We run live-fire gunnery and missile practice and use up aerial targets every week. We need a catapult-launched, propeller-driven target drone that can be flown again if it is not hit.

1. Volume is 300 aircraft a year. This is a middle-priced product: it gets shot at, but losing one to its own fault costs us a range day.
2. It must fly from our existing pneumatic launcher, whose rails point 9° up. The launcher gives up to 20 g and lets go at 27 m/s.
3. The launcher pushes with a 3/8 inch cross pin. Measured along the rails, a tail rest stands 773 mm behind the pin, its top 5 mm above the pin's axis. A 6 mm shear link holds the aircraft back, 113 mm ahead of the pin and 1 mm above it. There is room for a propeller of up to 800 mm.
4. Launch mass is 54 kg at most.
5. It needs an hour in the air at cruise and a level dash of 50 m/s. The structure must take 6 g turns at full mass, and full control throw at 55 m/s.
6. It carries our miss-distance scoring unit: 170 x 140 x 70 mm, 3 kg, 7.4 V, 8 W, with four M5 fixings on 140 x 158 mm, and an aerial in each flank.
7. It lands on open ground without wheels, engine stopped. Whatever wears must be replaceable.
8. It is flown by radio or autopilot. The range must be able to stop the engine whatever the autopilot does, and a lost link must stop it too.
9. It runs on petrol. Fuel and vapour must be kept from electrical equipment.
10. Assembled, it is no more than 4.6 m wide and 3.0 m long. Wings and tail surfaces come off in the field with hand tools.

## Design

The launcher and the turn set the loads. At 54 kg and 20 g the pin pushes with 54 x 9.81 x 20 = 10,600 N. I put the centre of mass about 106 mm above the pin, so the tail rest feels 10,600 x 0.106 / 0.773 = about 1,450 N. At 6 g each wing lifts 54 x 9.81 x 6 / 2 = 1,590 N, which I take at 830 mm from its root. For landing I allow 900 N on the chin.

The release speed sizes the wing. At 27 m/s the air gives 446 Pa. With 1.47 m², 530 N of weight needs a lift coefficient of 0.81, which leaves room to climb. A wing of 1.0 m² would be easier to carry but would need 1.2, close to the stall, just as the launcher lets go. I settle on chords of about 404 and 299 mm and a span of 4.14 m.

**Engine behind, ballast in front**

A nose engine would balance easily, but it would put propeller and cylinders where the aircraft touches down, and take the scoring unit's clear place. I put the engine at the tail. The price is nose weight: two 8 mm steel plates and a 12 mm steel battery stop, 4.4 kg in all. The batteries and scoring unit sit forward too.

A bought opposed twin of 150 cm³ gives 12.5 kW at 7,500 rpm, or 16 N m. Its 28 x 18 inch propeller has a pitch speed of 0.457 x 125 = 57 m/s, so a 50 m/s dash is plausible. It stands uncowled in the propeller's inflow. Four through-bolted rubber mounts carry it. The stand-off's foot on one side of the plate and a washer on the other are wider than the plate's hole, so torn rubber does not drop the engine.

For the tail I weigh a fin and tailplane against a V. The V needs two panels instead of three, with a servo in each, and stands clear of ground and launcher. Each panel lies 40° above level. Its ruddervator's root is cut back at 45° past the silencer.

**One tube through the body**

The wings must come off, yet their bending must not pass through thin frames. A single 40 x 3.5 mm tube, bent for 2.75° of dihedral a side, runs from wing to wing. The body hangs on it through two plywood saddles. The moment there is 1,590 x 0.864 = 1,374 N m. On a section modulus of 3,372 mm³ that is 407 MPa. A 6061 tube of this size would yield; quenched and tempered 42CrMo4 has about twice the strength needed. It weighs 3.7 kg, which I accept.

In each wing the tube bears in two aluminium bushes, 391 mm apart between their bearing middles. The spar is a box: 52 x 1.5 mm caps of 7075 on two 4 mm plywood webs. At the outer bush the lower cap carries 167 MPa; the upper one, just outboard at its bolt hole, 178 MPa. Shear of 1,700 N between the bushes, over 51 mm of depth and 28 mm of bond, gives 1.2 MPa. Spruce cleats provide 20 of those 28 mm. The webs are routed, since a burnt edge would spoil that bond.

Each fin slides on a solid 7075 bar, 15.9 mm square, dowelled to a yoke on the firewall. For full throw at 55 m/s I allow 345 N at mid-span, and the bar then sees 216 MPa at its first dowel hole.

**Skins for 300 a year**

Hand-laid glass would be stiffer and lighter for its strength, but it means hours of moulding for every shell. I form the skins from PET sheet, which petrol does not attack: 1.7 mm on the body, 1.0 on the wings, 1.2 on the fins. PET is softer, so knife-cut webs of rigid PVC foam tie the panel skins together. It also softens with heat, so aluminised cloth shields it beside the engine.

Frames, ribs and keel webs are laser-cut plywood; most of them slot together and so set their own positions. Straight strips are sawn spruce; the curved ones further forward are printed PA12. The nose spigot is moulded, and its tool has few pieces to pay for it.

**Being thrown and landing**

The hook is a milled C45 shoe under the keel. Four M6 bolts pass through 14 mm bushes in the 12 mm keel plank, so the wood bears 10,600 / (4 x 14 x 12) = 16 MPa, where plywood takes 40 or more. A backing plate butts on the front wing frame. The tail rest meets the wear strip right under a frame. The same polyethylene strip and a printed chin skid take the landing, and both unscrew.

At 20 g the petrol between the tank's front and the carburettor, 1.46 m of it, makes 740 x 196 x 1.46 = 2.1 bar. A demand regulator on the firewall holds that back. The 7.5 litre tank feeds a 0.3 litre air-trap header, so a descent does not starve the engine. A sealed cover on the hatch frame closes the tank bay off from the electronics. The master switch and the satellite and whip aerials sit ahead of that frame too, on the back over the scoring unit: in the tank bay, the switch's contacts and the aerials' joints would stand in petrol vapour. One unbroken hose runs through the tail, past the ignition box.

**Controls and power**

Four equal servos move the surfaces, each with a 20 mm arm on a horn of 30 to 34 mm. At 55 m/s and full throw, with assumed hinge coefficients of 0.2 to 0.25, a surface needs about 3 N m and its servo about 2. The servo gives 1.6 lasting and 5 peak, so full throw at top speed is for moments only. A fifth servo rides on the engine plate, so engine shake does not move the throttle.

Two 37 Wh packs feed controls and scoring through ideal diodes. The load is about 50 W; one pack alone gives 44 minutes. Five stalled servos and the rest draw 33 A, under the 40 A fuse. The ignition has its own pack, with a relay, a radio kill switch and an outside switch in series. The kill switch has its own receiver channel.

Most leads run along the port wall. The petrol line runs aft along the starboard wall, where the right aileron's lead shares the tank bay with it. Each panel has a spare turn of lead: its plug is latched by hand with the panel 100 mm short of home.

**Putting it together**

Keel, strips, frames and joiner are bonded into the belly. Tanks, hoses and leads follow, then the upper shell closes the body. The engine goes on as one unit with its plate, silencers and throttle servo. Each wing is held by one set screw in a groove on the joiner's end, each fin by one screw. The tank comes out forward, after the tray, bay cover and header. It is 526 mm long and its path runs into the scoring unit, so I expect that to come out as well.

**Check against the brief**

- Volume and price: the processes suit 300 a year; not costed, and losses to its own faults not estimated. Both must be worked out before release.
- Launcher: pin, rest and link positions met: from the pin, the rest's frame is 772.5 mm back and its strip 5 mm up, the link's hole 113 mm ahead and 1 mm up. Strength at 20 g is worked out above only for the bolts' bearing in the keel plank; the rest is to be tested in a loaded shot. The 710 mm propeller fits the 800 mm allowed.
- Mass: 37 kg dry with the scoring unit, 4.4 kg of trim and 5.6 kg of petrol make 47 kg. Met on estimate; to be weighed and balanced near station 1335.
- Endurance: at an assumed 0.5 kg/kWh, full power empties the tank in 53 minutes. An hour at cruise needs less than 5.6 / 0.5 = 11.2 kW, which isn't shown yet; to be tested, like the dash.
- 6 g and full throw: met for joiner, spar caps and fin bars by the sums above, as 7075-T6 yields at about 500 MPa; the skins and all bonds, the spar's too, are to be tested. At 55 m/s a 6 g turn needs a lift coefficient of 1.17, near the wing's limit. The control surfaces have no balance weights, so flutter is to be tested.
- Scoring unit: met, with four M5 on 140 x 158 mm for its 170 x 140 x 70 mm case, an aerial in each flank, and 7.4 V through a 3 A fuse for its 8 W.
- Landing: wear parts met, as strip and skid unscrew. The body's strength at touchdown is still to be worked out for the 900 N above, and drop-tested. The propeller reaches far below the belly, so a blade that does not stop near level will break. This stays open: either you agree to wooden propellers as spares, or the engine needs a device that parks the blades level, which the model lacks.
- Radio or autopilot: met as wired; the radio steers through the autopilot.
- Engine stop: met by the circuit; every path to be tested.
- Petrol: missed in part. Board, packs, master switch, aerials and ignition unit are shut off from the tank bay, with seals to be tested, but the wing sockets and the leads that run aft still sit in that bay, vapour can pass round the joiner to the aileron servos in the wings, and the petrol hose shares the tail with the ignition unit and its switch. A spark in petrol vapour can set the aircraft alight beside your crew. Before any is released or fuelled, the wings, their sockets and all leads left in the tank bay must be sealed off from it, and the hose must run through the tail in a sealed, fuel-proof tube. I have still to work out a closure round each joiner, locating pin and socket that lets the wing come off, and a route for the tube: a straight one would lie across the ignition unit's way out through the tail hatch. The model lacks both changes. The silicone plug boots may come close to their limit of about 220 °C, so their temperature must be measured on the first engine run.
- Size: 4.14 m by 2.70 m against 4.6 and 3.0, met. Field removal met: a hex key frees each panel's one screw, and its plug pulls out by hand.

design.py (build123d, millimetres) builds the pieces and their assembly, and ends with product, the parts list, where each made piece names the folder of its shop programs. Its other words: bodies: what moves as one, the first standing still; joins: how the copies of a body hold; joints: a tree, each at 0 in the pose drawn; loops: pins that close a linkage; cables: drawn only; order: each copy with the way it comes from, and how far; show: about six seconds of the product at work; yearly: how many are made in a year; spec: the ratings, loads, sizes and flows of such a product; drives: what moves each axis; balances: it walks, flies, swims or balances. Part 1 of 5:

FILE: design.py
"""Catapult-launched V-tail target drone with a twin-cylinder pusher engine."""

import functools
import math

from build123d import *


# Stations run forward from the propeller bolts (x), to port (y) and up from the chine (z).
# The launch trailer is ground equipment, and no part of the aircraft.
PITCH = 9

# Body. Its lines are cubic curves, given by their four control points.
BODY_AFT, NOSE_SEAM, NOSE_TIP = 118, 2360, 2700
HALF_WIDTH, BACK_HEIGHT, BELLY_DEPTH, CHIN_DEPTH = 168, 170, 28, 69
NOSE_START, CHIN_START, CHIN_X = 2150, 1780, 2250
PLAN_LINE = [[(NOSE_START, HALF_WIDTH), (2360, HALF_WIDTH), (2620, 100), (NOSE_TIP, 8)]]
BACK_LINE = [[(NOSE_START, BACK_HEIGHT), (2420, BACK_HEIGHT), (2570, 100), (NOSE_TIP, 5)]]
KEEL_LINE = [[(CHIN_START, BELLY_DEPTH), (2020, BELLY_DEPTH), (2110, CHIN_DEPTH), (CHIN_X, CHIN_DEPTH)],
             [(CHIN_X, CHIN_DEPTH), (2400, CHIN_DEPTH), (2600, 25), (NOSE_TIP, 4)]]
BACK, BELLY = 1, -1
SECTION = {BACK: [(1, 0), (0.86, 0.66), (0.68, 1), (0, 1)],  # from the chine to the middle, in shares of width and height
           BELLY: [(1, 0), (0.93, 0.45), (0.62, 1), (0.22, 1)]}  # flat underneath, to land on
BODY_WALL, PANEL_WALL, FIN_WALL = 1.7, 1, 1.2
SKIRT = 10  # how far the room inside a skin runs on past its rim
SEAM, RIM = 0.5, 0.08  # between a cover and the shell; half the bond line between two skins
SHROUD_X, SHROUD_R, STRAKE_Z = 218, 35, (12, 22)  # the cut-back round the engine, and the strake left under it
HATCH = (1770, 2150, 135)  # aft end, front end, height of the sill
TAIL_HATCH = (295, 465, 148)
HATCH_SCREWS = {HATCH: 4, TAIL_HATCH: 2}  # a side
HATCH_SCREW_END, HATCH_SCREW_UP = 15, 7
RAIL_W, RAIL_T, RAIL_SHORT = 36, 4.5, 5
SPIGOT_L, SPIGOT_DRAFT, NOSE_SCREW_Z = 40, 3, (25, 100)
LIP_X, LIP_Z, LIP_WALL, TONGUE, TONGUE_Z = (NOSE_SEAM + SPIGOT_L / 2, 2650), (8, -5), 10, (10, 24, 3.5), 3.5  # the nose cap's seat and hook
TAPE_X, TAPE_W, TAPE_T = (1864, 2100), 48, 0.2
EDGE_TAPE_BACK = 18  # how far the tape over a leading edge's seam reaches aft
BARRIER_T, BARRIER_L, BARRIER_Z = 1, 22, (11, 58)  # heat barrier in the engine bay
JOINER_NOTCH_D, JOINER_NOTCH_Z, FIN_JOINER_HOLE = 60, 13, 24

# Frames and floors
FIREWALL_X, FIREWALL_T = 265, 12  # its aft face
FRAME_T, FRAME_X = 6, (480, 790, HATCH[0])
FRAME_WINDOW, FRAME_WINDOW_R, ARCH, BAY_FRAME_WINDOW = (172, 110), 30, 14, 260
WING_FRAME_T, WING_FRAME_X = 9, (1104, 1396)
CHINE_GAP = 6  # frames stop short of the bonded seam
CHINE_TOP, KNUCKLE_Z, CHINE_FOOT, CHINE_W, CHINE_TOE = 12.5, 1, 0.25, 5, 2  # the strips behind that seam; the foot is a share of the belly's depth
CHINE_X = [(FIREWALL_X + FIREWALL_T, 1285), (1335, CHIN_START), (CHIN_START, HATCH[1]), (HATCH[1], LIP_X[0])]  # the wing joiner passes between the first two
GLUE, PLAY = 0.05, 0.3  # a flat bond line; the play in halvings, mortises and bonded seats, which the adhesive fills (polyurethane on the skins, epoxy elsewhere)
KEEL_GAP, KEEL_T, KEEL_TOP, KEEL_HALVING, KEEL_END = 32, 6, 10, -6, 2560
PLANK_T, PLANK_END = 12, HATCH[0] + FRAME_T
TAIL_KEEL_X, TAIL_KEEL_WALL = (126, 400), 1.5
FLOOR_T = 6
FLOOR_Z = KEEL_TOP + FLOOR_T
KEEL_Z = BODY_WALL - BELLY_DEPTH
LOOM_AT, FUEL_AT, GROMMET_D, GROMMET_BORE = (112, 62), (-106, 92), 20, 15
DRAIN_X, DRAIN_Y, DRAIN_D, LIMBER_D = (FIREWALL_X + 22, WING_FRAME_X[0] + 12, CHIN_START), 36, 5, 10  # the tail, the tank bay and the equipment bay each drain by themselves
WALL_LOOM_AT, WALL_COVER_W, WALL_COVER_T, WALL_COVER_Z, WALL_COVER_GAP = (126, 62), 220, 1.5, 18, 8  # the hatch frame is a vapour wall between petrol and electrics
WALL_SCREW_AT, WALL_SEAL_T, WALL_SEAL_SQUEEZE = [(42, 26), (102, 90), (42, 152)], 3, 1
SADDLE_S, SADDLE_T, SADDLE_Z, SADDLE_TENON = -34, 12, (-15, 60), (2, 32)

# Launch fitting, wear strip and chin skid
FITTING_L, FITTING_W, FITTING_H, FITTING_RAMP, FITTING_LIP = 150, 30, 22, 36, 6
HOOK_W, HOOK_AT, HOLD_BACK_D, HOLD_BACK_AT = 10, (11, 9), 6, (124, 8)  # for the launcher's 3/8 inch push pin, and for its shear link
FITTING_X = WING_FRAME_X[1] - WING_FRAME_T / 2 - FITTING_L  # its aft face
FITTING_BOLTS, FITTING_SEAT, BACKING_T, BUSH_D, BUSH_L = (30, 55, 80, 105), 10, 6, 14, BODY_WALL + PLANK_T
STRIP_X, STRIP_W, STRIP_T = (126, 1100), 60, 4
STRIP_SCREW_X = [150 + 155 * k for k in range(7)]
SKID_L, SKID_W, SKID_RAMP, SKID_TOE, SKID_BLOCK_L, SKID_BED = 370, 50, 14, 1.2, 30, 0.2
SKID_SCREW_X = [CHIN_X + x for x in (-160, -60, 60, 160)]

# Wing. s runs along the span from the root rib; the lines are those of the skins' inner face.
WING_Y, WING_Z, DIHEDRAL, WING_SPAN = 168.5, 8, 2.75, 1904
WING_LE, WING_TE = (1445, 1430), (1041, 1131)  # at root and tip
UPPER, LOWER = 1, -1
WEDGE, EDGE_LAND = {UPPER: 0.194, LOWER: 0.072}, 1  # slope of the straight rear part; the land on which the two skins meet behind it
AEROFOIL = {UPPER: [[(0, 0), (0, 0.05), (0.13, 0.101), (0.32, 0.101)], [(0.32, 0.101), (0.43, 0.101), (0.54, 0.46 * WEDGE[UPPER]), (0.64, 0.36 * WEDGE[UPPER])]],
            LOWER: [[(0, 0), (0, 0.032), (0.08, 0.045), (0.22, 0.045)], [(0.22, 0.045), (0.36, 0.045), (0.5, 0.5 * WEDGE[LOWER]), (0.64, 0.36 * WEDGE[LOWER])]]}
ROOT_LAP, ROOT_LEAN = 0.5, 0.17  # the upper skin reaches in to the body's sloping side
SPAR_X, CAP_W, CAP_T, WEB_T = 1310, 52, 1.5, 4
JOINER_D, JOINER_WALL, JOINER_Z, JOINER_S, JOINER_BEND = 40, 3.5, 12.5, 425, 400
BEARING_D, BEARING_L, ROOT_RIB_HOLE = 40.4, 25, 42  # two short bores take the joiner, as drawn and as bowed as tube comes
ROOT_BUSH_S, TIP_BUSH_S = (9, 9 + BEARING_L), (JOINER_S - BEARING_L, JOINER_S + 30)
CLEAT, CLEAT_S = 10, [(ROOT_BUSH_S[1] + 1, TIP_BUSH_S[0] - 1), (TIP_BUSH_S[1] + 1, 1256)]  # in the spar box's corners, between the bushes and outboard of them
JOINER_PLUG_L, JOINER_NOSE, JOINER_PLUG_D = 25, 6, JOINER_D - 2 * JOINER_WALL - PLAY
PLUG_TAIL_D, PLUG_TAIL_L, PLUG_GROOVE_D, PLUG_GROOVE, WING_BOLT_L = 20, 28, 14, (14, 22), 20
WING_BOLT_S = JOINER_S + sum(PLUG_GROOVE) / 2
WING_PIN, WING_PIN_D, WING_PIN_L, FIN_PIN_L = (1165, 11), 10, 70, 30
WING_PLUG, WING_PLUG_HOLE, WING_SOCKET_Z = (1260, 19), 20, 24  # the root rib passes over the latched plug
SOCKET_D, SOCKET_L, SOCKET_PITCH, SOCKET_FLANGE, SOCKET_NUT = 10, 14, 0.75, (14, 1.5), (16, 5)
PLUG_D, PLUG_L, PLUG_RELIEF, PLUG_NOSE, PLUG_LATCH = 10, 32, 8, (7, 10), (4, 0.4)  # the latch: its depth in the socket, and its barb
LOOP_R, LOOP_S = 18, 70  # a spare turn of lead in each panel lets the plug be joined by hand, with the panel 100 short of home
PIN_BLOCK_X, PIN_BLOCK_T = (WING_PIN[0] - 30, WING_PIN[0] + 30), 12
AILERON_S, AILERON_CHORD, AILERON_GAP, ROUTER_R = 922, 87, 4, 3
WING_SERVO = (1260, 1179, 22.5)  # output axis x and s, top of its plate
SERVO_PLATE, SERVO_PLATE_T, SERVO_PLATE_TAB, SERVO_RIB_S = (68, 76), 6, 44, 30
ROOT_RIB_T, RIB_T, END_RIB_T, TIP_HOLE, TIP_HOLE_Z = ROOT_BUSH_S[0], 4, 6, 20, 9
RIB_S = (215, 432, 675, AILERON_S - RIB_T / 2, WING_SERVO[1] - SERVO_RIB_S, WING_SERVO[1] + SERVO_RIB_S, 1440, 1670)
NOSE_RIBS, LEAD_HOLE, LEAD_Z, RIB_TAIL = (0, 1, 2, 3, 5, 6, 7), 12, 6, 18
REAR_SPAR_W, EDGE_STRIP_X, EDGE_STRIP_L = 16, (5, RIB_TAIL - 0.5), AILERON_S - 2
# They are rigid closed-cell PVC foam of 60 kg/m3, not the soft foam of the pads, and are knife-cut, never burnt. The shop has one name for both foams
CORE_T, CORE_S, SERVO_BAY = 5, ROOT_RIB_T + PIN_BLOCK_T, [WING_SERVO[1] + side * (SERVO_PLATE[1] / 2 + 1) for side in (-1, 1)]
NOSE_CORE_X = 1384  # this web is in two lengths, which butt on a nose rib
CORE_WEBS = [(NOSE_CORE_X, CORE_S, AILERON_S - RIB_T), (1240, CORE_S, SERVO_BAY[0]), *((x, CORE_S, AILERON_S - RIB_T) for x in (1196, 1152, 1112)),
             (1252, SERVO_BAY[1], WING_SPAN - END_RIB_T), (NOSE_CORE_X, AILERON_S, WING_SPAN - END_RIB_T)]

# Fin. s runs along it from the root rib, z toward its inner face.
FIN_Y, FIN_Z, FIN_ANGLE, FIN_SPAN = 132, 124.5, 40, 741
FIN_LE, FIN_HINGE_X = (419, 403), 233
FIN_NOSE = [(0, 0), (0, 5.5), (30, 9.5), (80, 9.5)]
FIN_TUBE, FIN_TUBE_WALL = 19, 1.4
FIN_JOINER, FIN_JOINER_S, FIN_BOLT_S = 15.875, (-100, 200), (-42, -74)  # 5/8 inch square bar
FIN_LOCK_S, FIN_LOCK_HOLE = 32, 8.5  # the lock screw goes in from aft, along the bar's neutral axis
FIN_DOWEL_S, FIN_DOWEL, FIN_DOWEL_HOLE = (-24, -92), (6, 24), 6.1  # set in retaining compound
YOKE_T, YOKE_S, YOKE_EDGE, YOKE_Z, YOKE_FOOT = 3, -16, 13, (40, 68), 112
FIN_SPAR_X = FIREWALL_X - YOKE_T - FIN_JOINER / 2
FIN_SERVO = (338, 176)
FIN_RIB_S = [(FIN_SERVO[1] - 18, FIN_SERVO[1] + 18), (470,)]  # a pair under the servo, and one further out
FIN_CORE_X, FIN_LEAD_SLOT = (298, 354), 16
FIN_PIN, FIN_PIN_D = (366, 2), 6  # the pin is off the middle, so that a fin fits its own side only
FIN_PLUG, FIN_PLUG_HOLE, FIN_SOCKET_Z, FAIRING_HOLE = (335, 0), 13, 119, 17
FAIRING_FLARE, FAIRING_DEPTH, FAIRING_BULB, FAIRING_BED = 8, 16, 18, 0.2  # bedded in elastic adhesive
RUDDER_S, RUDDER_CHORD, RUDDER_T, RUDDER_WEDGE, RUDDER_CUT = 41, 101, 21.2, 10.6, 45

# Hinges, horns, servos and rods
HINGE_W, HINGE_T, KNUCKLE_D, KNUCKLE_L, HINGE_PIN, HINGE_GAP = 25, 0.8, 3.4, 20, 1.8, 1
AILERON_HINGE_L, RUDDER_HINGE_L = 940, 660
HINGE_SCREWS, HINGE_PITCH, HINGE_HOLE, HINGE_PILOT = (8, 6), 125, 2.4, 1.6  # a leaf, on aileron and ruddervator
FIXED, MOVING = 1, -1
HINGE_SCREW_X, HINGE_SCREW_L = {FIXED: (8, 6.3), MOVING: (-9.5, -9.5)}, {FIXED: 9.5, MOVING: 6.5}
FLAP_BEVEL, FLAP_RANGE = 24, (20, 25)
HORN_T, HORN_FOOT, HORN_FLOOR, HORN_EYE, HORN_R = 3, (-66, -16), 8, (-2, 57), 6
SERVO_CASE, SERVO_UP, SERVO_DOWN, SERVO_OFFSET = (40.4, 20), 10, 26.7, 10.1  # standard 20 x 40 servo
SERVO_EARS, SERVO_EAR_T, SERVO_HOLES, SERVO_PILOT = 54.5, 2.5, (49.5, 10), 2.2
SERVO_WINDOW, LEAD_NOTCH, SERVO_FRAME, SERVO_FRAME_T = (41, 21), (6, 4), (66, 38), 9
FIN_WINDOW = (SERVO_WINDOW[0] + 3, SERVO_WINDOW[1] + 2 * LEAD_NOTCH[1] + 2)
ARM_R, ARM_TOP, ARM_T, ARM_SIDE = 20, 17, 4, (-1, 1)  # the wing's arms point inboard, the fins' outboard
BALL_D, BALL_UP, BALL_L, LINK_L, LINK_THREAD, ROD_IN, ROD_THREAD = 7, 5.5, 8.5, 20, 12, 8, 14

# Engine
CRANK_Z, CRANKCASE_R, ENGINE_BACK = 38, 38, 236
CYLINDER_X, CYLINDER_FOOT, CYLINDER_TOP = (162, 172), 44, 130  # port, starboard
EXHAUST_Y, EXHAUST_UP, EXHAUST_BOLTS = 112, 40, 78
CARB_X, CARB_Z, THROTTLE_Y, THROTTLE_TRAVEL, THROTTLE_ROD = 158, 120, -42, 75, 56
CARB_INLET = (14, -12)
FILTER_D, FILTER_Z = 76, (165, 203)
CARB, BARREL_D, FINS, FIN_PITCH, DRIVER_L, SHAFT_D, SENSOR_X, PLUG_CAP = 44, 56, (86, 78), 6.5, 16, 20, 62, (22, 28)
SPARK_PLUG = (14, 6, 9, 22)  # flats and height of its hexagon, diameter and height of its insulator
BOOT_D, BOOT_Z, BOOT_SQUEEZE, BOOT_LEAD_IN = 17, (7, 25), 0.4, 1  # the cap's silicone boot, whose bore is so much smaller than the insulator
ENGINE_BOLTS, MOUNTS, PLATE_T, PLATE_EDGE, PLATE_HOLE = (80, 44), (84, 90), 6, 13, 48
PLATE_NOTCH = (40, 12)  # over the tail keel
BUFFER_D, BUFFER_T, BUFFER_SQUEEZE, BUFFER_NECK, BUFFER_BORE, SLEEVE_D, FOOT_D = 20, 8, 1, 14, 9.7, 10, 22
SLEEVE_L, FOOT_L = 2 * BUFFER_T + PLATE_T, FIREWALL_X - ENGINE_BACK - PLATE_T - BUFFER_T
TRAY_MOUNT = (15, 15, 4, 13)  # diameter, height, thread, stud
FIREWALL_GROMMETS = [(72, 118), (12, 88)]  # for the leads, and for the hose
HT_AT, HT_HOLE, HT_LEAD = (128, 22), 36, 6  # a plug cap passes through this hole on its lead, and a split grommet closes it
THROTTLE_MOUNT, THROTTLE_MOUNT_T, THROTTLE_LEG, THROTTLE_SCREW_Z = (62, 42), 8, 72, (79, 90)
CAN_D, CAN_L, CAN_WALL, CAN_CORNER, CAN_Y, CAN_Z = 66, 56, 1.2, 10, 91, 141
CAN_CAP_L, CAN_CAP_T, CAN_CAP_RIM, OUTLET_D, OUTLET_PCD = 9, 2, 4.5, 8, 28
STUB_D, STUB_WALL, STUB_L, STUB_SET_BACK, FLANGE, FLANGE_T = 24, 1.5, 32, 2, (92, 34), 5
GASKET_T = 0.8  # a 1 mm gasket, as the bolts squeeze it
PROP_R, PROP_X, PROP_HUB_D, PROP_HUB_T, PROP_PITCH = 355, 11, 52, 28, 457  # 28 x 18 inch
PROP_BLADE = [(14, 30, 24), (40, 38, 20), (75, 50, 14), (120, 58, 10), (170, 60, 8), (220, 57, 6.5), (270, 50, 5), (315, 40, 3.6), (342, 29, 2.6), (PROP_R, 15, 1.8)]  # radius, chord, thickness
PROP_PILOT, PROP_PCD, PROP_BOLTS, PROP_WASHER_D, PROP_WASHER_T = 10, 34, 6, 48, 6

# Fuel system
TANK_X, TANK_SECTION, TANK_R, TANK_Z, TANK_WALL = (1113.5, 1640), (170, 95), 25, 90, 2
NECK_D, NECK_L, TANK_PIPES, PIPE_L = 38, 12, {"feed": (-7, -6), "vent": (0, 8)}, 14
FILTER_BODY, CLUNK_AT, BARB_L = (16, 34), (1150, 0, 50.5), 10
HEADER_X, HEADER, HEADER_R, HEADER_WALL, HEADER_PICKUP, HEADER_PORT_Y = 1718, (60, 130, 50), 10, 1.5, (20, 50), (-30, 45)
HEADER_FLOOR_X, HEADER_FLOOR_W, ELBOW = (1658, 1762), 90, (8, 6, 14)  # an elbow's diameter, height and reach
REGULATOR_AT, REGULATOR, REGULATOR_INLET_Z, REGULATOR_EARS, REGULATOR_EAR = (30, 134), (32, 24), 18, 44, (10, 3)
VENT_AT, VENT_STUB = (1620, 70), 12  # the tank breathes and overflows under the belly
CRADLE_X, CRADLE_W, LINER_T, LINER_Y = (1165, 1560), 200, 3, 55
STRAP_W, STRAP_T, STRAP_SLOT, TANK_STRAP_SLOT, TANK_STRAP_Y = 25, 1.2, 6, 7, 40

# Electrics and payload
IGNITION_X, IGNITION_BOX, PAD_T = 385, (90, 60, 28), 5
TRAY_X, TRAY, TRAY_T, TRAY_FEET, BAY_FLOOR_W = 1960, (340, 168), 3, (316, 144), 190
TRAY_Z = FLOOR_Z + TRAY_MOUNT[1] + TRAY_T
UNITS = {"Autopilot": ((1890, 45), (120, 70, 32)), "Telemetry radio": ((1858, -48), (80, 56, 22)), "Receiver": ((1938, -48), (50, 36, 16)),
         "Kill switch": ((2040, -66), (44, 26, 14))}
UNIT_HOLE_IN, RECEIVER_STUB = 7, (5, 45)
BOARD_X, BOARD, BOARD_R, BOARD_T, BOARD_HOLES, STANDOFF = 2045, (120, 90), 3, 2, (110, 80), 10
BOARD_PLUGS = {"pack A": (50, 24), "pack B": (50, 4), "ignition pack": (50, -24), "master switch": (14, 38), "ignition": (24, -38.5),
               "autopilot": (-22.75, -39), "payload": (-18, 38), "left aileron": (-44, 28), "right aileron": (-44, 14), "left ruddervator": (-44, 0),
               "right ruddervator": (-44, -14), "throttle": (-44, -28), "receiver": (-29.5, -24)}
PIN_PITCH = 3.96
SCORER_X, SCORER, SCORER_FLANGE, SCORER_HOLES = 2252, (170, 140, 70), (172, 4), (140, 158)
NOSE_FLOOR_X, NOSE_FLOOR_W = (HATCH[1] + FRAME_T / 2, 2470, 2592), (220, 116)
PACK_X, PACK, STOP_T = 2441, (138, 48, 25), 12
TRIM_L, TRIM_NOSE_W, TRIM_T, TRIM_PLATES, TRIM_BOLTS = 208, 104, 8, 2, (2548, 35)
FRONT_STOP_T = 12
PACK_AFT, PACK_Z = PACK_X - PACK[0] / 2, FLOOR_Z + TRIM_PLATES * TRIM_T

# Fittings in the skin: station, height, side
# The aerials and the master switch stand over the scoring unit, ahead of the vapour wall
AERIAL_AT, AERIAL_L, AERIAL_RAKE = (2315, BACK_HEIGHT, 1), 96, 20
MASTER_SWITCH_AT, AIR_HOLE_AT, SATELLITE_AT, SATELLITE_SCREWS = (2258, BACK_HEIGHT, 1), (1440, 36, -1), (2200, BACK_HEIGHT, 1), 22
IGNITION_SWITCH_AT, FILLER_AT, PITOT_AT = (640, 100, 1), (1712, 96, 1), (1985, 80, 1)
# The tail and the tank bay each take air in high at the front, and let it out through the belly at the back, where vapour gathers
AIR_INLET_AT, AIR_OUTLET_AT, LOUVRE_D, LOUVRE_LIP, LOUVRE_DEPTH, LOUVRE_SLATS = [(1040, 115, 1), (1742, 115, 1)], [(310, 62), (1135, 62)], 25, (2.5, 1.5), 8, (4, 5, 45)
SCORING_AERIAL_AT, SCORING_AERIAL = [(2050, 50, side) for side in (1, -1)], (30, 30, 5)
SWITCH_HOLE, NIPPLE_HOLE, NIPPLE_HEAD, PITOT_OUT, PITOT_L = 20, 8, 2.5, 36, 110
SWITCH_BEZEL, SWITCH_LIP, SWITCH_DEPTH, ROCKER_D, ROCKER_TIP, SWITCH_TABS = 23, 2, 14, 16.6, 10, (7, 8)

CLEARANCE = {3: 3.4, 4: 4.5, 5: 5.5, 6: 6.6}
BUTTON_HEAD = {3: (5.7, 1.65, 2), 4: (7.6, 2.2, 2.5), 5: (9.5, 2.75, 3), 6: (10.5, 3.3, 4)}  # diameter, height, key
CAP_HEAD = {5: (8.5, 4), 6: (10, 5)}  # diameter, key
PAN_HEAD = {2.2: (4.2, 1.8, 1.76), 2.9: (5.5, 2.4, 2.3)}  # diameter, height, length of the point
NUT = {3: (5.5, 2.4, 4), 4: (7, 3.2, 5), 6: (10, 5.2, 7), 8: (13, 4, None), SOCKET_D: (*SOCKET_NUT, None)}  # flats, height, height with the nylon ring
LARGE_WASHER = {4: (4.3, 12, 1), 6: (6.4, 18, 1.6)}
PITCHES = {3: 0.5, 4: 0.7, 5: 0.8, 6: 1, 8: 1.25}
TEE_NUT = {4: (5.5, 8, 15, 1.1), 5: (6.5, 7, 17, 1.2), 6: (8, 12, 19, 1.3)}  # ribbed barrel, height, flange, sheet
INSERT_D, INSERT_L, COUNTERSINK = 5, 4, 9
RIVET_NUT_D, RIVET_NUT_L = 6, 10  # M4, flush; its head and the collar that folds behind the wall are left out
LOW, HIGH = (Align.CENTER, Align.CENTER, Align.MIN), (Align.CENTER, Align.CENTER, Align.MAX)
FROM_LEFT, FROM_BOTTOM = (Align.MIN, Align.CENTER), (Align.CENTER, Align.MIN)


# ---------------------------------------------------------------- Lines

def tan(degrees):
    return math.tan(math.radians(degrees))


def between(pair, share):
    return pair[0] + (pair[1] - pair[0]) * share


def bezier(curve, t):
    weights = ((1 - t) ** 3, 3 * t * (1 - t) ** 2, 3 * t * t * (1 - t), t ** 3)
    return Vector(*(sum(w * p[i] for w, p in zip(weights, curve)) for i in (0, 1)))


def heading(curve, t):
    return (bezier(curve, t + 1e-5) - bezier(curve, t - 1e-5)).normalized()


def left_of(curve, t):
    return Vector(0, 0, 1).cross(heading(curve, t))


def where(curve, value, axis=0):
    """The parameter at which a rising curve reaches this value."""
    low, high = 0, 1
    for _ in range(36):
        middle = (low + high) / 2
        low, high = (middle, high) if tuple(bezier(curve, middle))[axis] < value else (low, middle)
    return low


def height(line, x):
    curve = next((c for c in line if x <= c[3][0]), line[-1])
    return bezier(curve, where(curve, x)).Y


def parallel(curve, by):
    """The curve that runs to the left of this one, by so much at its start, middle and end."""
    a, middle, b = (bezier(curve, t) + left_of(curve, t) * d for t, d in zip((0, 0.5, 1), by))
    u, v, rest = heading(curve, 0), -heading(curve, 1), (middle - (a + b) / 2) * 8 / 3
    handles = a + u * rest.cross(v).Z / u.cross(v).Z, b + v * u.cross(rest).Z / u.cross(v).Z
    return [(p.X, p.Y) for p in (a, *handles, b)]


def body_curve(x, half, wall=0):
    """The port side of the back or the belly at station x, so far under the skin's outside."""
    def outside(station):
        w, h = height(PLAN_LINE, station), height(BACK_LINE if half == BACK else KEEL_LINE, station)
        return [(w * y, h * z) for y, z in SECTION[half]]
    curve, behind = outside(x), outside(x - 1)
    if wall:
        curve = parallel(curve, [wall * math.hypot(1, left_of(curve, t).dot(bezier(curve, t) - bezier(behind, t))) for t in (0, 0.5, 1)])
    return [(y, half * z) for y, z in curve]


@functools.cache
def body_section(x, half, wall=0):
    port = body_curve(x, half, wall)
    starboard = [(-y, z) for y, z in port]
    foot = bezier(port, 0) - heading(port, 0) * SKIRT
    with BuildSketch() as section:
        with BuildLine():
            Bezier(*port)
            if half == BELLY:
                Line(port[3], starboard[3])
            Bezier(*starboard[::-1])
            Polyline(starboard[0], *([(-foot.X, foot.Y), foot] if wall else []), port[0])
        make_face()
    return section.sketch


@functools.cache
def hull(half, wall=0):
    """The back or the belly as a solid; with a wall, the room inside it."""
    start, end = NOSE_START if half == BACK else CHIN_START, NOSE_TIP - wall
    count = round((NOSE_TIP - start) / 35)
    stations = [start + (end - start) * k / count for k in range(count + 1)]
    sections = [Plane.YZ.offset(x) * body_section(x, half, wall) for x in stations]
    with BuildPart() as solid:
        loft(sections)
        loft([Pos(BODY_AFT - start - (SKIRT if wall else 0), 0, 0) * sections[0], sections[0]], ruled=True)
    return solid.part


def on_back(x, z, side):
    """A place on the outside of the back, its z axis square to the skin."""
    def point(station, t):
        p = bezier(body_curve(station, BACK), t)
        return Vector(station, side * p.X, p.Y)
    t = 1 if z == BACK_HEIGHT else where(body_curve(x, BACK), z, axis=1)
    along = point(x + 1, t) - point(x - 1, t)
    return Plane(point(x, t), along, (point(x, t + 0.001) - point(x, t - 0.001)).cross(along) * side).location


def under_back(at, d):
    """The seat, inside the curved skin, of a flat face d across."""
    x, z, _ = at
    curve = body_curve(x, BACK)
    t = min(where(curve, z, axis=1), 0.99)
    curvature = (heading(curve, t + 0.01) - heading(curve, t - 0.01)).length / (bezier(curve, t + 0.01) - bezier(curve, t - 0.01)).length
    return on_back(*at) * Pos(0, 0, -BODY_WALL - curvature * d * d / 8)


def on_keel(x):
    """A place under the belly, its z axis square to the skin."""
    slope = (height(KEEL_LINE, x + 1) - height(KEEL_LINE, x - 1)) / 2
    return Pos(x, 0, -height(KEEL_LINE, x)) * Rot(0, math.degrees(math.atan(slope)), 0) * FLIP


def on_belly(x, y):
    """A place under the belly's straight part, to port, its z axis square to the skin."""
    curve = body_curve(x, BELLY)
    t = where([(-u, z) for u, z in curve], -y)
    point, out = bezier(curve, t), left_of(curve, t)
    return Plane((x, point.X, point.Y), (1, 0, 0), (0, out.X, out.Y)).location


def inside_skin(x, z, gap=GLUE):
    """Half the width of the room at station x and height z."""
    half = BACK if z > 0 else BELLY
    curve = [(y, half * h) for y, h in body_curve(x, half, BODY_WALL + gap)]
    return bezier(curve, where(curve, half * z, axis=1)).X


def chine_corners(x, top, foot, gap=GLUE):
    """Where a strip behind the port seam lies on the back, at the knuckle, and on the belly."""
    return [(inside_skin(x, top, gap), top), (inside_skin(x, KNUCKLE_Z, gap), KNUCKLE_Z), (inside_skin(x, foot), foot)]


def chine_outline(x):
    top, knuckle, foot = chine_corners(x, CHINE_TOP, -height(KEEL_LINE, x) * CHINE_FOOT)
    return [top, (top[0] - CHINE_W, top[1]), (foot[0] - CHINE_TOE, foot[1]), foot, knuckle]


def wing_edges(s):
    return between(WING_LE, s / WING_SPAN), between(WING_TE, s / WING_SPAN)


def wing_curves(s, face, wall=0):
    """The two curves of a wing face from the leading edge aft; a straight line runs on to the trailing edge."""
    le, te = wing_edges(s)
    curves = [[(le - u * (le - te), v * (le - te)) for u, v in curve] for curve in AEROFOIL[face]]
    return [[(x, face * z) for x, z in (parallel(curve, [-wall] * 3) if wall else curve)] for curve in curves]


def wing_height(x, s, face):
    le, te = wing_edges(s)
    u = (le - x) / (le - te)
    return face * (le - te) * (height(AEROFOIL[face], u) if u < AEROFOIL[face][1][3][0] else (1 - u) * WEDGE[face])


def cap_height(s, face):
    """The outer face of a spar cap: a plane that just clears the skin."""
    ends = [face * (min(abs(wing_height(SPAR_X + side * CAP_W / 2, end, face)) for side in (1, -1)) - GLUE) for end in (0, WING_SPAN)]
    return between(ends, s / WING_SPAN)


def fin_curve(s, face, wall=0):
    curve = [(between(FIN_LE, s / FIN_SPAN) - x, z) for x, z in FIN_NOSE]
    return [(x, face * z) for x, z in (parallel(curve, [-wall] * 3) if wall else curve)]


def fin_height(x, s, face):
    return face * height([FIN_NOSE], between(FIN_LE, s / FIN_SPAN) - x)


def core_edges(surface, x, s):
    """The lower and the upper edge of a square-cut foam web; the adhesive fills the wedge under a sloping skin."""
    return [face * (min(face * surface(x + side * CORE_T / 2, s, face) for side in (1, -1)) - GLUE) for face in (LOWER, UPPER)]


def upright(s, sketch):
    """A sketch of x and z, stood up at s along the span."""
    return Plane.XZ.offset(-s) * sketch


# ---------------------------------------------------------------- Places

def across(place):
    """The same place on the starboard side."""
    plane = Plane(place)
    return Plane(*(Vector(v.X, -v.Y, v.Z) for v in (plane.origin, plane.x_dir, plane.z_dir))).location


def pairs(*places):
    """Each place to port and then to starboard."""
    return [p for place in places for p in (place, across(place))]


def axis_of(place, direction=(0, 0, 1)):
    return (place * Pos(direction)).position - place.position


def corners(size):
    return [(i * size[0] / 2, j * size[1] / 2) for i in (1, -1) for j in (1, -1)]


SPANWISE, FLIP = Rot(0, 0, 90), Rot(180, 0, 0)
FORWARD, AFT, OUTBOARD, INBOARD = Rot(0, 90, 0), Rot(0, -90, 0), Rot(-90, 0, 0), Rot(90, 0, 0)  # where a piece's z axis points
WING = Pos(0, WING_Y, WING_Z) * Rot(DIHEDRAL, 0, 0)
FIN = Pos(0, FIN_Y, FIN_Z) * Rot(FIN_ANGLE, 0, 0)
ENGINE = Pos(0, 0, CRANK_Z)

SWEEP = math.degrees(math.atan((WING_TE[1] - WING_TE[0]) / WING_SPAN))
WEDGE_ANGLE = {face: math.degrees(math.atan(slope / math.cos(math.radians(SWEEP)))) for face, slope in WEDGE.items()}
TRAILING_EDGE = Pos(wing_edges(AILERON_S)[1], AILERON_S, 0) * Rot(0, 0, -SWEEP)  # in the wing, at the aileron's inner end
AILERON_BAY_L = (WING_SPAN - AILERON_S) / math.cos(math.radians(SWEEP))
AILERON_SKEW = AILERON_CHORD * tan(SWEEP)
AILERON_TOP = AILERON_CHORD * tan(WEDGE_ANGLE[UPPER]) + PANEL_WALL / math.cos(math.radians(WEDGE_ANGLE[UPPER]))
AILERON_WEDGE = WEDGE_ANGLE[UPPER] + WEDGE_ANGLE[LOWER]
AILERON_T = (AILERON_TOP + AILERON_CHORD * tan(WEDGE_ANGLE[LOWER])) * math.cos(math.radians(WEDGE_ANGLE[LOWER])) + PANEL_WALL
FIN_FACE = FIN_TUBE / 2 + FIN_WALL
PIN = Pos(0, 0, KNUCKLE_D / 2)

# Aileron, then ruddervator, to port. A hinge's place lies on the upper face, under its pin; a flap's on its own lower face.
FIXED_LEAF = [WING * TRAILING_EDGE * Pos(AILERON_CHORD, AILERON_SKEW, AILERON_TOP) * Rot(0, -WEDGE_ANGLE[UPPER], 0), FIN * Pos(FIN_HINGE_X, RUDDER_S, FIN_FACE)]
MOVING_LEAF = [FIXED_LEAF[0], FIXED_LEAF[1] * PIN * Rot(0, -RUDDER_WEDGE / 2, 0) * PIN.inverse()]
FLAP = [MOVING_LEAF[0] * Rot(0, AILERON_WEDGE, 0) * Pos(0, 0, -AILERON_T), MOVING_LEAF[1] * Rot(0, RUDDER_WEDGE, 0) * Pos(0, 0, -RUDDER_T)]
FLAP_SPAN = [(AILERON_GAP, AILERON_BAY_L), (0, FIN_SPAN - RUDDER_S)]
FLAP_CUTS = [(SWEEP, SWEEP), (-RUDDER_CUT, 0)]  # angles of the two ends; the ruddervator's root clears the silencer
FLAP_SECTION = [(AILERON_CHORD + 1, AILERON_T, AILERON_WEDGE), (RUDDER_CHORD, RUDDER_T, RUDDER_WEDGE)]
REAR_SPAR_X = (AILERON_CHORD + HINGE_GAP, AILERON_CHORD + HINGE_GAP + REAR_SPAR_W)
REAR_SPAR_L = math.floor(AILERON_BAY_L - END_RIB_T - 1)
REAR_SPAR_MIDDLE = REAR_SPAR_X[1] * tan(SWEEP) + REAR_SPAR_L / 2
REAR_SPAR = WING * TRAILING_EDGE * Pos(0, REAR_SPAR_MIDDLE, 0)
HINGE_MIDDLE = [Pos(0, REAR_SPAR_MIDDLE - AILERON_SKEW, 0), Pos(0, sum(FLAP_SPAN[1]) / 2, 0)]
HORN_S = [s + side * ARM_R - BALL_UP - HORN_T / 2 for s, side in zip((WING_SERVO[1] - AILERON_S, FIN_SERVO[1] - RUDDER_S), ARM_SIDE)]
HORNS = pairs(*(flap * Pos(0, s, 0) for flap, s in zip(FLAP, HORN_S)))
HORN_EYES = [flap * Pos(HORN_EYE[0], s, HORN_EYE[1]) * OUTBOARD for flap, s in zip(FLAP, HORN_S)]


def leaf_holes(kind, side):
    count = HINGE_SCREWS[kind]
    return [Pos(HINGE_SCREW_X[side][kind], (k - (count - 1) / 2) * HINGE_PITCH, 0) for k in range(count)]


def hinge_holes(kind, side, piece):
    """Where a port leaf's screws go in, seen from the piece at this place."""
    leaf = (FIXED_LEAF if side == FIXED else MOVING_LEAF)[kind] * HINGE_MIDDLE[kind]
    return [piece.inverse() * leaf * hole for hole in leaf_holes(kind, side)]


# The five servos and their linkages: ailerons, ruddervators, throttle. The last rides on the engine plate, and so moves with the carburettor.
THROTTLE_AXIS = Pos(CARB_X + THROTTLE_ROD, THROTTLE_Y + BALL_UP + ARM_TOP, CARB_Z) * INBOARD
THROTTLE_SERVO = THROTTLE_AXIS * Rot(0, 0, 180)
THROTTLE_MOUNT_Y = THROTTLE_AXIS.position.Y + THROTTLE_MOUNT_T / 2
THROTTLE_SCREWS = [Pos(ENGINE_BACK, THROTTLE_MOUNT_Y, z) * AFT for z in THROTTLE_SCREW_Z]
IDLE = Rot(0, 0, 90 - THROTTLE_TRAVEL / 2)
THROTTLE_LEVER = Pos(-THROTTLE_ROD, 0, 0) * THROTTLE_AXIS * IDLE
FLIGHT_SERVOS = [WING * Pos(*WING_SERVO[:2], WING_SERVO[2] + SERVO_FRAME_T), FIN * Pos(*FIN_SERVO, FIN_FACE + SERVO_FRAME_T)]
SERVOS = [*pairs(*FLIGHT_SERVOS), THROTTLE_SERVO]
ARMS = [*pairs(*(servo * Rot(0, 0, 90 * side) for servo, side in zip(FLIGHT_SERVOS, ARM_SIDE))), THROTTLE_AXIS * IDLE]
SERVO_SCREW_AT = [(x - SERVO_OFFSET, y) for x, y in corners(SERVO_HOLES)]
NEAR_BALLS = [arm * Pos(ARM_R, 0, ARM_TOP + BALL_UP) for arm in ARMS]
FAR_BALLS = [*pairs(*(eye * Pos(0, 0, HORN_T / 2 + BALL_UP) for eye in HORN_EYES)), THROTTLE_LEVER * Pos(ARM_R, 0, ARM_TOP + BALL_UP)]


def link_place(ball, other):
    """A ball link on its ball, its shank toward the other end of the rod."""
    along = (other.position - ball.position).normalized()
    return Plane(ball.position, along, axis_of(ball) - along * axis_of(ball).dot(along)).location


NEAR_LINKS = [link_place(near, far) for near, far in zip(NEAR_BALLS, FAR_BALLS)]
FAR_LINKS = [link_place(far, near) for near, far in zip(NEAR_BALLS, FAR_BALLS)]
BALL_CENTRES = [(far.position - near.position).length for near, far in zip(NEAR_BALLS, FAR_BALLS)]
ROD_L = [round(centres - 2 * (LINK_L - ROD_IN)) for centres in BALL_CENTRES]
RODS = [link * Pos((centres - length) / 2, 0, 0) for link, centres, length in zip(NEAR_LINKS, BALL_CENTRES, ROD_L)]

SPAR_S = (ROOT_RIB_T, WING_SPAN - END_RIB_T)
CAPS = {face: WING * Pos(SPAR_X, SPAR_S[0], cap_height(SPAR_S[0], face) - face * CAP_T / 2)
        * Rot(math.degrees(math.atan((cap_height(WING_SPAN, face) - cap_height(0, face)) / WING_SPAN)), 0, 0) * SPANWISE for face in (UPPER, LOWER)}
JOINER_AXIS = WING * Pos(SPAR_X, 0, JOINER_Z)
JOINER_APEX = JOINER_AXIS.position.Z - JOINER_AXIS.position.Y * tan(DIHEDRAL)
WING_BOLTS = pairs(JOINER_AXIS * Pos(0, WING_BOLT_S, PLUG_GROOVE_D / 2 + WING_BOLT_L))
WING_PINS, FIN_PINS = (pairs(panel * Pos(x, 0, z) * OUTBOARD) for panel, (x, z) in ((WING, WING_PIN), (FIN, FIN_PIN)))
SOCKET_AT = [(x, z, side) for x, z in ((WING_PLUG[0], WING_SOCKET_Z), (FIN_PLUG[0], FIN_SOCKET_Z)) for side in (1, -1)]
PANEL_SOCKETS = [on_back(*at) for at in SOCKET_AT]
FIN_SPAR = FIN * Pos(FIN_SPAR_X, 0, 0)
FIN_BOLTS, FIN_DOWELS = (pairs(*(FIN_SPAR * Pos(0, s, 0) * AFT for s in stations)) for stations in (FIN_BOLT_S, FIN_DOWEL_S))
FIN_LOCKS = pairs(FIN_SPAR * Pos(-FIN_TUBE / 2, FIN_LOCK_S, 0) * AFT)


def sill(hatch):
    return on_back(sum(hatch[:2]) / 2, hatch[2] + HATCH_SCREW_UP, 1)


def hatch_screws(hatch):
    aft, front, high = hatch
    count, ends = HATCH_SCREWS[hatch], (aft + HATCH_SCREW_END, front - HATCH_SCREW_END)
    return [on_back(between(ends, k / (count - 1)), high + HATCH_SCREW_UP, side) for side in (1, -1) for k in range(count)]


NOSE_SCREWS = [on_back(NOSE_SEAM + SPIGOT_L / 4, z, side) for z, side in [*((z, side) for z in NOSE_SCREW_Z for side in (1, -1)), (BACK_HEIGHT, 1)]]
COVER_SCREWS = [*hatch_screws(HATCH), *hatch_screws(TAIL_HATCH), *NOSE_SCREWS]
SWITCHES = [on_back(*MASTER_SWITCH_AT), on_back(*IGNITION_SWITCH_AT)]
VENT, FILLER = on_belly(*VENT_AT), on_back(*FILLER_AT)
AIR_INLETS, AIR_OUTLETS = [on_back(*at) for at in AIR_INLET_AT], [on_belly(*at) * Rot(0, 0, 180) for at in AIR_OUTLET_AT]
AERIAL, PITOT, SATELLITE = on_back(*AERIAL_AT), on_back(*PITOT_AT), on_back(*SATELLITE_AT)
SATELLITE_SCREW_AT = [SATELLITE * Pos(side * SATELLITE_SCREWS / 2, 0, 0) for side in (1, -1)]
SHELL_HOLES = [*((p, JOINER_NOTCH_D) for p in pairs(Pos(SPAR_X, HALF_WIDTH - 5, JOINER_NOTCH_Z) * OUTBOARD)),
               *((p * Pos(0, 0, -4), WING_PIN_D + 2) for p in WING_PINS),
               *((p * Pos(0, 0, -9), d) for places, d in ((FIN_PINS, FIN_PIN_D + 1), (pairs(FIN_SPAR * OUTBOARD), FIN_JOINER_HOLE)) for p in places),
               *((p, d) for places, d in ((SWITCHES, SWITCH_HOLE), (PANEL_SOCKETS, SOCKET_D), (AIR_INLETS, LOUVRE_D), (SATELLITE_SCREW_AT, CLEARANCE[3]),
                                          ((on_back(*AIR_HOLE_AT), FILLER, AERIAL, PITOT), NIPPLE_HOLE)) for p in places)]
BELLY_HOLES = [*((on_keel(x), CLEARANCE[4]) for x in STRIP_SCREW_X + SKID_SCREW_X), *((Pos(FITTING_X + x, 0, -BELLY_DEPTH) * FLIP, BUSH_D + 1) for x in FITTING_BOLTS),
               *((Pos(x, side * DRAIN_Y, -BELLY_DEPTH) * FLIP, DRAIN_D) for x in DRAIN_X for side in (1, -1)), *((p, LOUVRE_D) for p in AIR_OUTLETS), (VENT, NIPPLE_HOLE)]

ENGINE_MOUNTS = [Pos(FIREWALL_X, y, CRANK_Z + z) * AFT for y, z in corners(MOUNTS)]
TRAY_MOUNTS = [Pos(TRAY_X + x, y, FLOOR_Z) for x, y in corners(TRAY_FEET)]
CYLINDERS = [ENGINE * Pos(x, 0, 0) * Rot(0, 0, turn) * INBOARD for x, turn in zip(CYLINDER_X, (180, 0))]  # z runs out to the head, y up
EXHAUSTS = [cylinder * Pos(0, EXHAUST_UP + GASKET_T, EXHAUST_Y) * OUTBOARD for cylinder in CYLINDERS]  # on the gaskets
CANS = [cylinder * Pos(0, CAN_Z - CRANK_Z, CAN_Y) for cylinder in CYLINDERS]
CAN_SCREWS = [Rot(0, 0, 90 + 120 * k) * Pos(CAN_D / 2, 0, CAN_L - CAN_CAP_L / 2) * FORWARD for k in range(3)]
CAN_INLET = Pos(0, -CAN_D / 2, EXHAUST_Y - CAN_Y) * INBOARD
PLUG_CAPS = [Plane((x, side * CYLINDER_TOP, CRANK_Z), (1, 0, 0), (0, side, 0)).location for x, side in zip(CYLINDER_X, (1, -1))]
PROP_HUB = ENGINE * Pos(PROP_X, 0, 0) * AFT  # the hub's aft face
PROP_BOLT_AT = [Rot(0, 0, 360 * k / PROP_BOLTS) * Pos(PROP_PCD / 2, 0, 0) for k in range(PROP_BOLTS)]
WING_FRAME_HOLES, WALL_HOLES = [LOOM_AT, (-LOOM_AT[0], LOOM_AT[1]), FUEL_AT], [WALL_LOOM_AT, (-WALL_LOOM_AT[0], WALL_LOOM_AT[1])]
WALL_FACE = Pos(HATCH[0] + FRAME_T / 2, 0, 0)
WALL_SCREWS = pairs(*(WALL_FACE * Pos(WALL_SEAL_T - WALL_SEAL_SQUEEZE + WALL_COVER_T, *at) * FORWARD for at in WALL_SCREW_AT))
HT_GROMMETS = pairs(Pos(FIREWALL_X + FIREWALL_T, *HT_AT) * FORWARD)
FUEL_REGULATOR = Plane((FIREWALL_X, *REGULATOR_AT), (0, *(b - a for a, b in zip(REGULATOR_AT, FIREWALL_GROMMETS[1]))), (-1, 0, 0)).location  # its inlet faces the hose's grommet
REGULATOR_SCREWS = [FUEL_REGULATOR * Pos(0, side * REGULATOR_EARS / 2, REGULATOR_EAR[1]) for side in (1, -1)]
GROMMETS = [*(Pos(FIREWALL_X + FIREWALL_T, y, z) * FORWARD for y, z in FIREWALL_GROMMETS),
            *(Pos(x + FRAME_T / 2, *at) * FORWARD for x in FRAME_X[:2] for at in WING_FRAME_HOLES[:2]), *(WALL_FACE * Pos(0, *at) * FORWARD for at in WALL_HOLES),
            *(Pos(WING_FRAME_X[0] + WING_FRAME_T / 2, *at) * FORWARD for at in (LOOM_AT, FUEL_AT)),
            *(Pos(WING_FRAME_X[1] + WING_FRAME_T / 2, *at) * FORWARD for at in WING_FRAME_HOLES)]


def unit_holes(size):
    return corners((size[0] - 2 * UNIT_HOLE_IN, size[1] - 2 * UNIT_HOLE_IN))


BOARD_POSTS = [(BOARD_X + x, y) for x, y in corners(BOARD_HOLES)]
TRAY_SCREW_AT = [*((at[0] + x, at[1] + y) for at, size in UNITS.values() for x, y in unit_holes(size)), *BOARD_POSTS]

SCORER_SCREW_AT = [(SCORER_X + x, y) for x, y in corners(SCORER_HOLES)]
TRIM_BOLT_AT = [(TRIM_BOLTS[0], side * TRIM_BOLTS[1]) for side in (1, -1)]

ATTITUDE = Rot(0, -PITCH, 0)
POSE = Pos(0, 0, -(ATTITUDE * Pos(STRIP_X[0], 0, -BELLY_DEPTH - STRIP_T)).position.Z) * ATTITUDE


# ---------------------------------------------------------------- Body skins

def rim_plane(half):
    """Where a skin ends, facing the way that it bulges."""
    return Plane((0, 0, half * RIM), z_dir=(0, 0, half))


def make_upper_shell():
    with BuildPart() as shell:
        add(hull(BACK))
        add(hull(BACK, BODY_WALL), mode=Mode.SUBTRACT)
        split(bisect_by=Plane.YZ.offset(NOSE_SEAM), keep=Keep.BOTTOM)
        split(bisect_by=rim_plane(BACK))
        with BuildSketch(Plane.XZ) as cut:
            Polygon((BODY_AFT, STRAKE_Z[0]), (SHROUD_X, STRAKE_Z[1]), (SHROUD_X, 2 * BACK_HEIGHT), (0, BACK_HEIGHT), align=None)
            fillet(cut.vertices().group_by(Axis.X)[-1].sort_by(Axis.Y)[0], SHROUD_R)
            for aft, front, high in (HATCH, TAIL_HATCH):
                with Locations(((aft + front) / 2, high)):
                    Rectangle(front - aft, BACK_HEIGHT, align=FROM_BOTTOM)
        extrude(amount=2 * HALF_WIDTH, both=True, mode=Mode.SUBTRACT)
        for place, d in SHELL_HOLES:
            with Locations(place):
                Cylinder(d / 2, 24, mode=Mode.SUBTRACT)
    return shell.part


def make_belly_shell():
    with BuildPart() as shell:
        add(hull(BELLY))
        add(hull(BELLY, BODY_WALL), mode=Mode.SUBTRACT)
        split(bisect_by=rim_plane(BELLY))
        for place, d in BELLY_HOLES:
            with Locations(place):
                Cylinder(d / 2, 4 * BODY_WALL, mode=Mode.SUBTRACT)
    return shell.part


def make_nose_cap():
    with BuildPart() as cap:
        add(hull(BACK))
        add(hull(BACK, BODY_WALL), mode=Mode.SUBTRACT)
        split(bisect_by=Plane.YZ.offset(NOSE_SEAM + SEAM), keep=Keep.TOP)
        split(bisect_by=rim_plane(BACK))
        with Locations(*NOSE_SCREWS):
            Cylinder(CLEARANCE[4] / 2, 4 * BODY_WALL, mode=Mode.SUBTRACT)
    return cap.part


def make_hatch(hatch=HATCH):
    aft, front, high = hatch
    blunt = bezier(body_curve(aft, BACK), where(body_curve(aft, BACK), high + 2.5 * SEAM, axis=1)).X  # the half width, with the feather edge trimmed off
    with BuildPart() as cover:
        add(hull(BACK))
        add(hull(BACK, BODY_WALL), mode=Mode.SUBTRACT)
        with Locations(((aft + front) / 2, 0, high + SEAM)):
            Box(front - aft - 2 * SEAM, 2 * blunt, BACK_HEIGHT, align=LOW, mode=Mode.INTERSECT)
        with Locations(*hatch_screws(hatch)):
            Cylinder(CLEARANCE[4] / 2, 4 * BODY_WALL, mode=Mode.SUBTRACT)
    return cover.part


def make_tail_hatch():
    return make_hatch(TAIL_HATCH)


def sill_section(hatch, wall):
    """The room so far under the skin, seen from the middle of the port row of hatch screws."""
    return sill(hatch).inverse() * Plane.YZ.offset(sum(hatch[:2]) / 2).location * body_section(hatch[0], BACK, wall)


def rail_length(hatch):
    return hatch[1] - hatch[0] - 2 * RAIL_SHORT


def rail_holes(hatch):
    return [sill(hatch).inverse() * screw for screw in hatch_screws(hatch)[:HATCH_SCREWS[hatch]]]


def make_hatch_rail(hatch=HATCH):
    """Bonded under the sill, half its width under the hatch."""
    with BuildPart() as rail:
        for wall, mode in ((BODY_WALL, Mode.ADD), (BODY_WALL + RAIL_T, Mode.SUBTRACT)):
            extrude(sill_section(hatch, wall), amount=rail_length(hatch) / 2, both=True, mode=mode)
        with Locations((0, RAIL_W / 4, 0)):
            Box(rail_length(hatch), RAIL_W, RAIL_W, align=HIGH, mode=Mode.INTERSECT)
        with Locations(*rail_holes(hatch)):
            Hole(INSERT_D / 2)
    return rail.part


def make_tail_hatch_rail():
    return make_hatch_rail(TAIL_HATCH)


def seam_room(wall):
    """The room so far under the nose seam, above the chine strips. Its floor rises forward, for draft."""
    aft = NOSE_SEAM - SPIGOT_L / 2
    with BuildPart() as room:
        loft([Plane.YZ.offset(x) * body_section(x, BACK, wall) for x in (aft, NOSE_SEAM, aft + SPIGOT_L)])
        split(bisect_by=Plane(Pos(aft, 0, CHINE_TOP + PLAY) * Rot(0, -SPIGOT_DRAFT, 0)))
    return room.part


def make_nose_spigot():
    """An arch under the nose seam."""
    with BuildPart() as spigot:
        add(seam_room(BODY_WALL))
        add(seam_room(BODY_WALL + RAIL_T), mode=Mode.SUBTRACT)
        with Locations(*NOSE_SCREWS):
            Hole(INSERT_D / 2, 3 * RAIL_T)
    return spigot.part


def spaced(ends, count=9):
    return [between(ends, k / (count - 1)) for k in range(count)]


def cross_section(x, outline):
    with BuildSketch() as section:
        Polygon(*outline, align=None)
    return Plane.YZ.offset(x) * section.sketch


def make_nose_lip():
    """A horseshoe bonded in the belly. It stands up inside the nose cap's rim, and its slot takes the cap's tongue."""
    def slab(x):
        port = chine_corners(x, *LIP_Z, PLAY)[::-1]
        return cross_section(x, [*port, *((-y, z) for y, z in port[::-1])])
    edge = [(x, min(chine_corners(x, *LIP_Z, PLAY))[0] - CHINE_TOE) for x in spaced((LIP_X[0] - 1, LIP_X[1] - LIP_WALL))]
    with BuildPart() as lip:
        loft([slab(x) for x in spaced(LIP_X)])
        with BuildSketch():
            with BuildLine():
                for side in (1, -1):
                    Spline([(x, side * y) for x, y in edge])
                for x, y in (edge[0], edge[-1]):
                    Line((x, y), (x, -y))
            make_face()
        extrude(amount=CHIN_DEPTH, both=True, mode=Mode.SUBTRACT)
        with Locations((LIP_X[1], 0, TONGUE_Z)):
            Box(3 * LIP_WALL, TONGUE[1] + 4 * PLAY, TONGUE[2] + 2 * PLAY, mode=Mode.SUBTRACT)
    return lip.part


def make_nose_tongue():
    """Bonded in the cap's tip, which it closes; it slides aft into the lip."""
    aft = LIP_X[1] + SEAM
    with BuildPart() as block:
        loft([Plane.YZ.offset(x) * body_section(x, BACK, BODY_WALL + GLUE) for x in spaced((aft, aft + LIP_WALL), 3)])
        split(bisect_by=Plane.XY.offset(PLAY))
        with Locations((aft, 0, TONGUE_Z)):
            Box(*TONGUE, align=(Align.MAX, Align.CENTER, Align.CENTER))
        chamfer(block.faces().sort_by(Axis.X)[0].edges(), 1)
    return block.part


def straight_chine_strip(k):
    """Backs the body's seam, and lines the two shells up while their adhesive sets."""
    with BuildPart() as strip:
        extrude(cross_section(0, chine_outline(CHINE_X[k][0])), amount=(CHINE_X[k][1] - CHINE_X[k][0]) / 2, both=True)
    return strip.part


def make_aft_chine_strip():
    return straight_chine_strip(0)


def make_middle_chine_strip():
    return straight_chine_strip(1)


@functools.cache
def curved_chine_strip(k):
    with BuildPart() as strip:
        loft([cross_section(x, chine_outline(x)) for x in spaced(CHINE_X[k])])
    return strip.part


def make_left_bay_chine_strip():
    return curved_chine_strip(2)


def make_right_bay_chine_strip():
    return starboard(curved_chine_strip(2))


def make_left_nose_chine_strip():
    return curved_chine_strip(3)


def make_right_nose_chine_strip():
    return starboard(curved_chine_strip(3))


# ---------------------------------------------------------------- Frames, keel and floors

def frame_outline(x, t, keel=True, limber=True):
    """A frame of thickness t that fits inside both shells, halved over the keel and notched for the chine strips."""
    with BuildSketch() as outline:
        for half, station in ((BACK, x + t / 2), (BELLY, x - t / 2)):
            with BuildSketch():
                add(body_section(station, half, BODY_WALL))
                with Locations((0, half * BACK_HEIGHT / 2)):
                    Rectangle(2 * (HALF_WIDTH - CHINE_GAP), BACK_HEIGHT, mode=Mode.INTERSECT)
        if keel:
            with Locations(*((side * (KEEL_GAP + KEEL_T) / 2, KEEL_HALVING - CHIN_DEPTH) for side in (1, -1))):
                Rectangle(KEEL_T + PLAY, CHIN_DEPTH, align=FROM_BOTTOM, mode=Mode.SUBTRACT)
            with Locations(*((side * HALF_WIDTH, CHINE_TOP + PLAY - CHIN_DEPTH) for side in (1, -1))):
                Rectangle(2 * (HALF_WIDTH - min(chine_outline(x))[0] + PLAY), CHIN_DEPTH, align=FROM_BOTTOM, mode=Mode.SUBTRACT)
        if keel and limber:
            with Locations(*((side * DRAIN_Y, body_curve(x - t / 2, BELLY, BODY_WALL)[3][1]) for side in (1, -1))):
                Circle(LIMBER_D / 2, mode=Mode.SUBTRACT)
        if keel and x < PLANK_END:
            with Locations((0, KEEL_Z)):
                Rectangle(KEEL_GAP + KEEL_T, 2 * PLANK_T, mode=Mode.SUBTRACT)
    return outline.sketch


def on_firewall(places):
    return [(place.position.Y, place.position.Z) for place in places]


def make_firewall():
    with BuildPart() as wall:
        with BuildSketch(Plane.YZ):
            add(frame_outline(FIREWALL_X, FIREWALL_T, keel=False))
            for spots, d in ((on_firewall(ENGINE_MOUNTS + FIN_BOLTS), TEE_NUT[6][0]), (on_firewall(FIN_DOWELS), FIN_DOWEL_HOLE), (FIREWALL_GROMMETS, GROMMET_D),
                             (on_firewall(HT_GROMMETS), HT_HOLE), (on_firewall(REGULATOR_SCREWS), SERVO_PILOT)):
                with Locations(*spots):
                    Circle(d / 2, mode=Mode.SUBTRACT)
            with Locations((0, KEEL_Z)):
                Rectangle(KEEL_GAP + PLAY, 2 * PLANK_T, mode=Mode.SUBTRACT)
        extrude(amount=FIREWALL_T, dir=(1, 0, 0))
    return wall.part


def make_fin_yoke():
    """Bonded to the firewall. The fin joiners are dowelled to it, and it spreads their couple over the wood."""
    upper, lower = ((FIN * Pos(0, YOKE_S, side * YOKE_EDGE)).position for side in (1, -1))
    port = [(YOKE_FOOT, YOKE_Z[0]), (lower.Y, lower.Z), (upper.Y, upper.Z), (upper.Y - (upper.Z - YOKE_Z[1]) / tan(FIN_ANGLE), YOKE_Z[1])]
    with BuildPart() as yoke:
        with BuildSketch(Plane.YZ) as outline:
            Polygon(*port, *((-y, z) for y, z in port[::-1]), align=None)
            fillet(outline.vertices(), 5)
            for places, d in ((FIN_BOLTS, CLEARANCE[6]), (FIN_DOWELS, FIN_DOWEL_HOLE)):
                with Locations(*on_firewall(places)):
                    Circle(d / 2, mode=Mode.SUBTRACT)
        extrude(amount=YOKE_T, dir=(1, 0, 0))
    return yoke.part


def make_frame():
    with BuildPart() as frame:
        with BuildSketch(Plane.YZ):
            add(frame_outline(FRAME_X[0], FRAME_T))
            with Locations((0, FLOOR_Z)):
                RectangleRounded(*FRAME_WINDOW, FRAME_WINDOW_R, align=FROM_BOTTOM, mode=Mode.SUBTRACT)
            with Locations(*WING_FRAME_HOLES[:2]):
                Circle(GROMMET_D / 2, mode=Mode.SUBTRACT)
        extrude(amount=FRAME_T / 2, both=True)
    return frame.part


def tank_window():
    with BuildSketch() as window:
        with Locations((0, TANK_Z)):
            RectangleRounded(TANK_SECTION[0] + 2 * LINER_T, TANK_SECTION[1] + 2 * LINER_T, TANK_R + LINER_T)
    return window.sketch
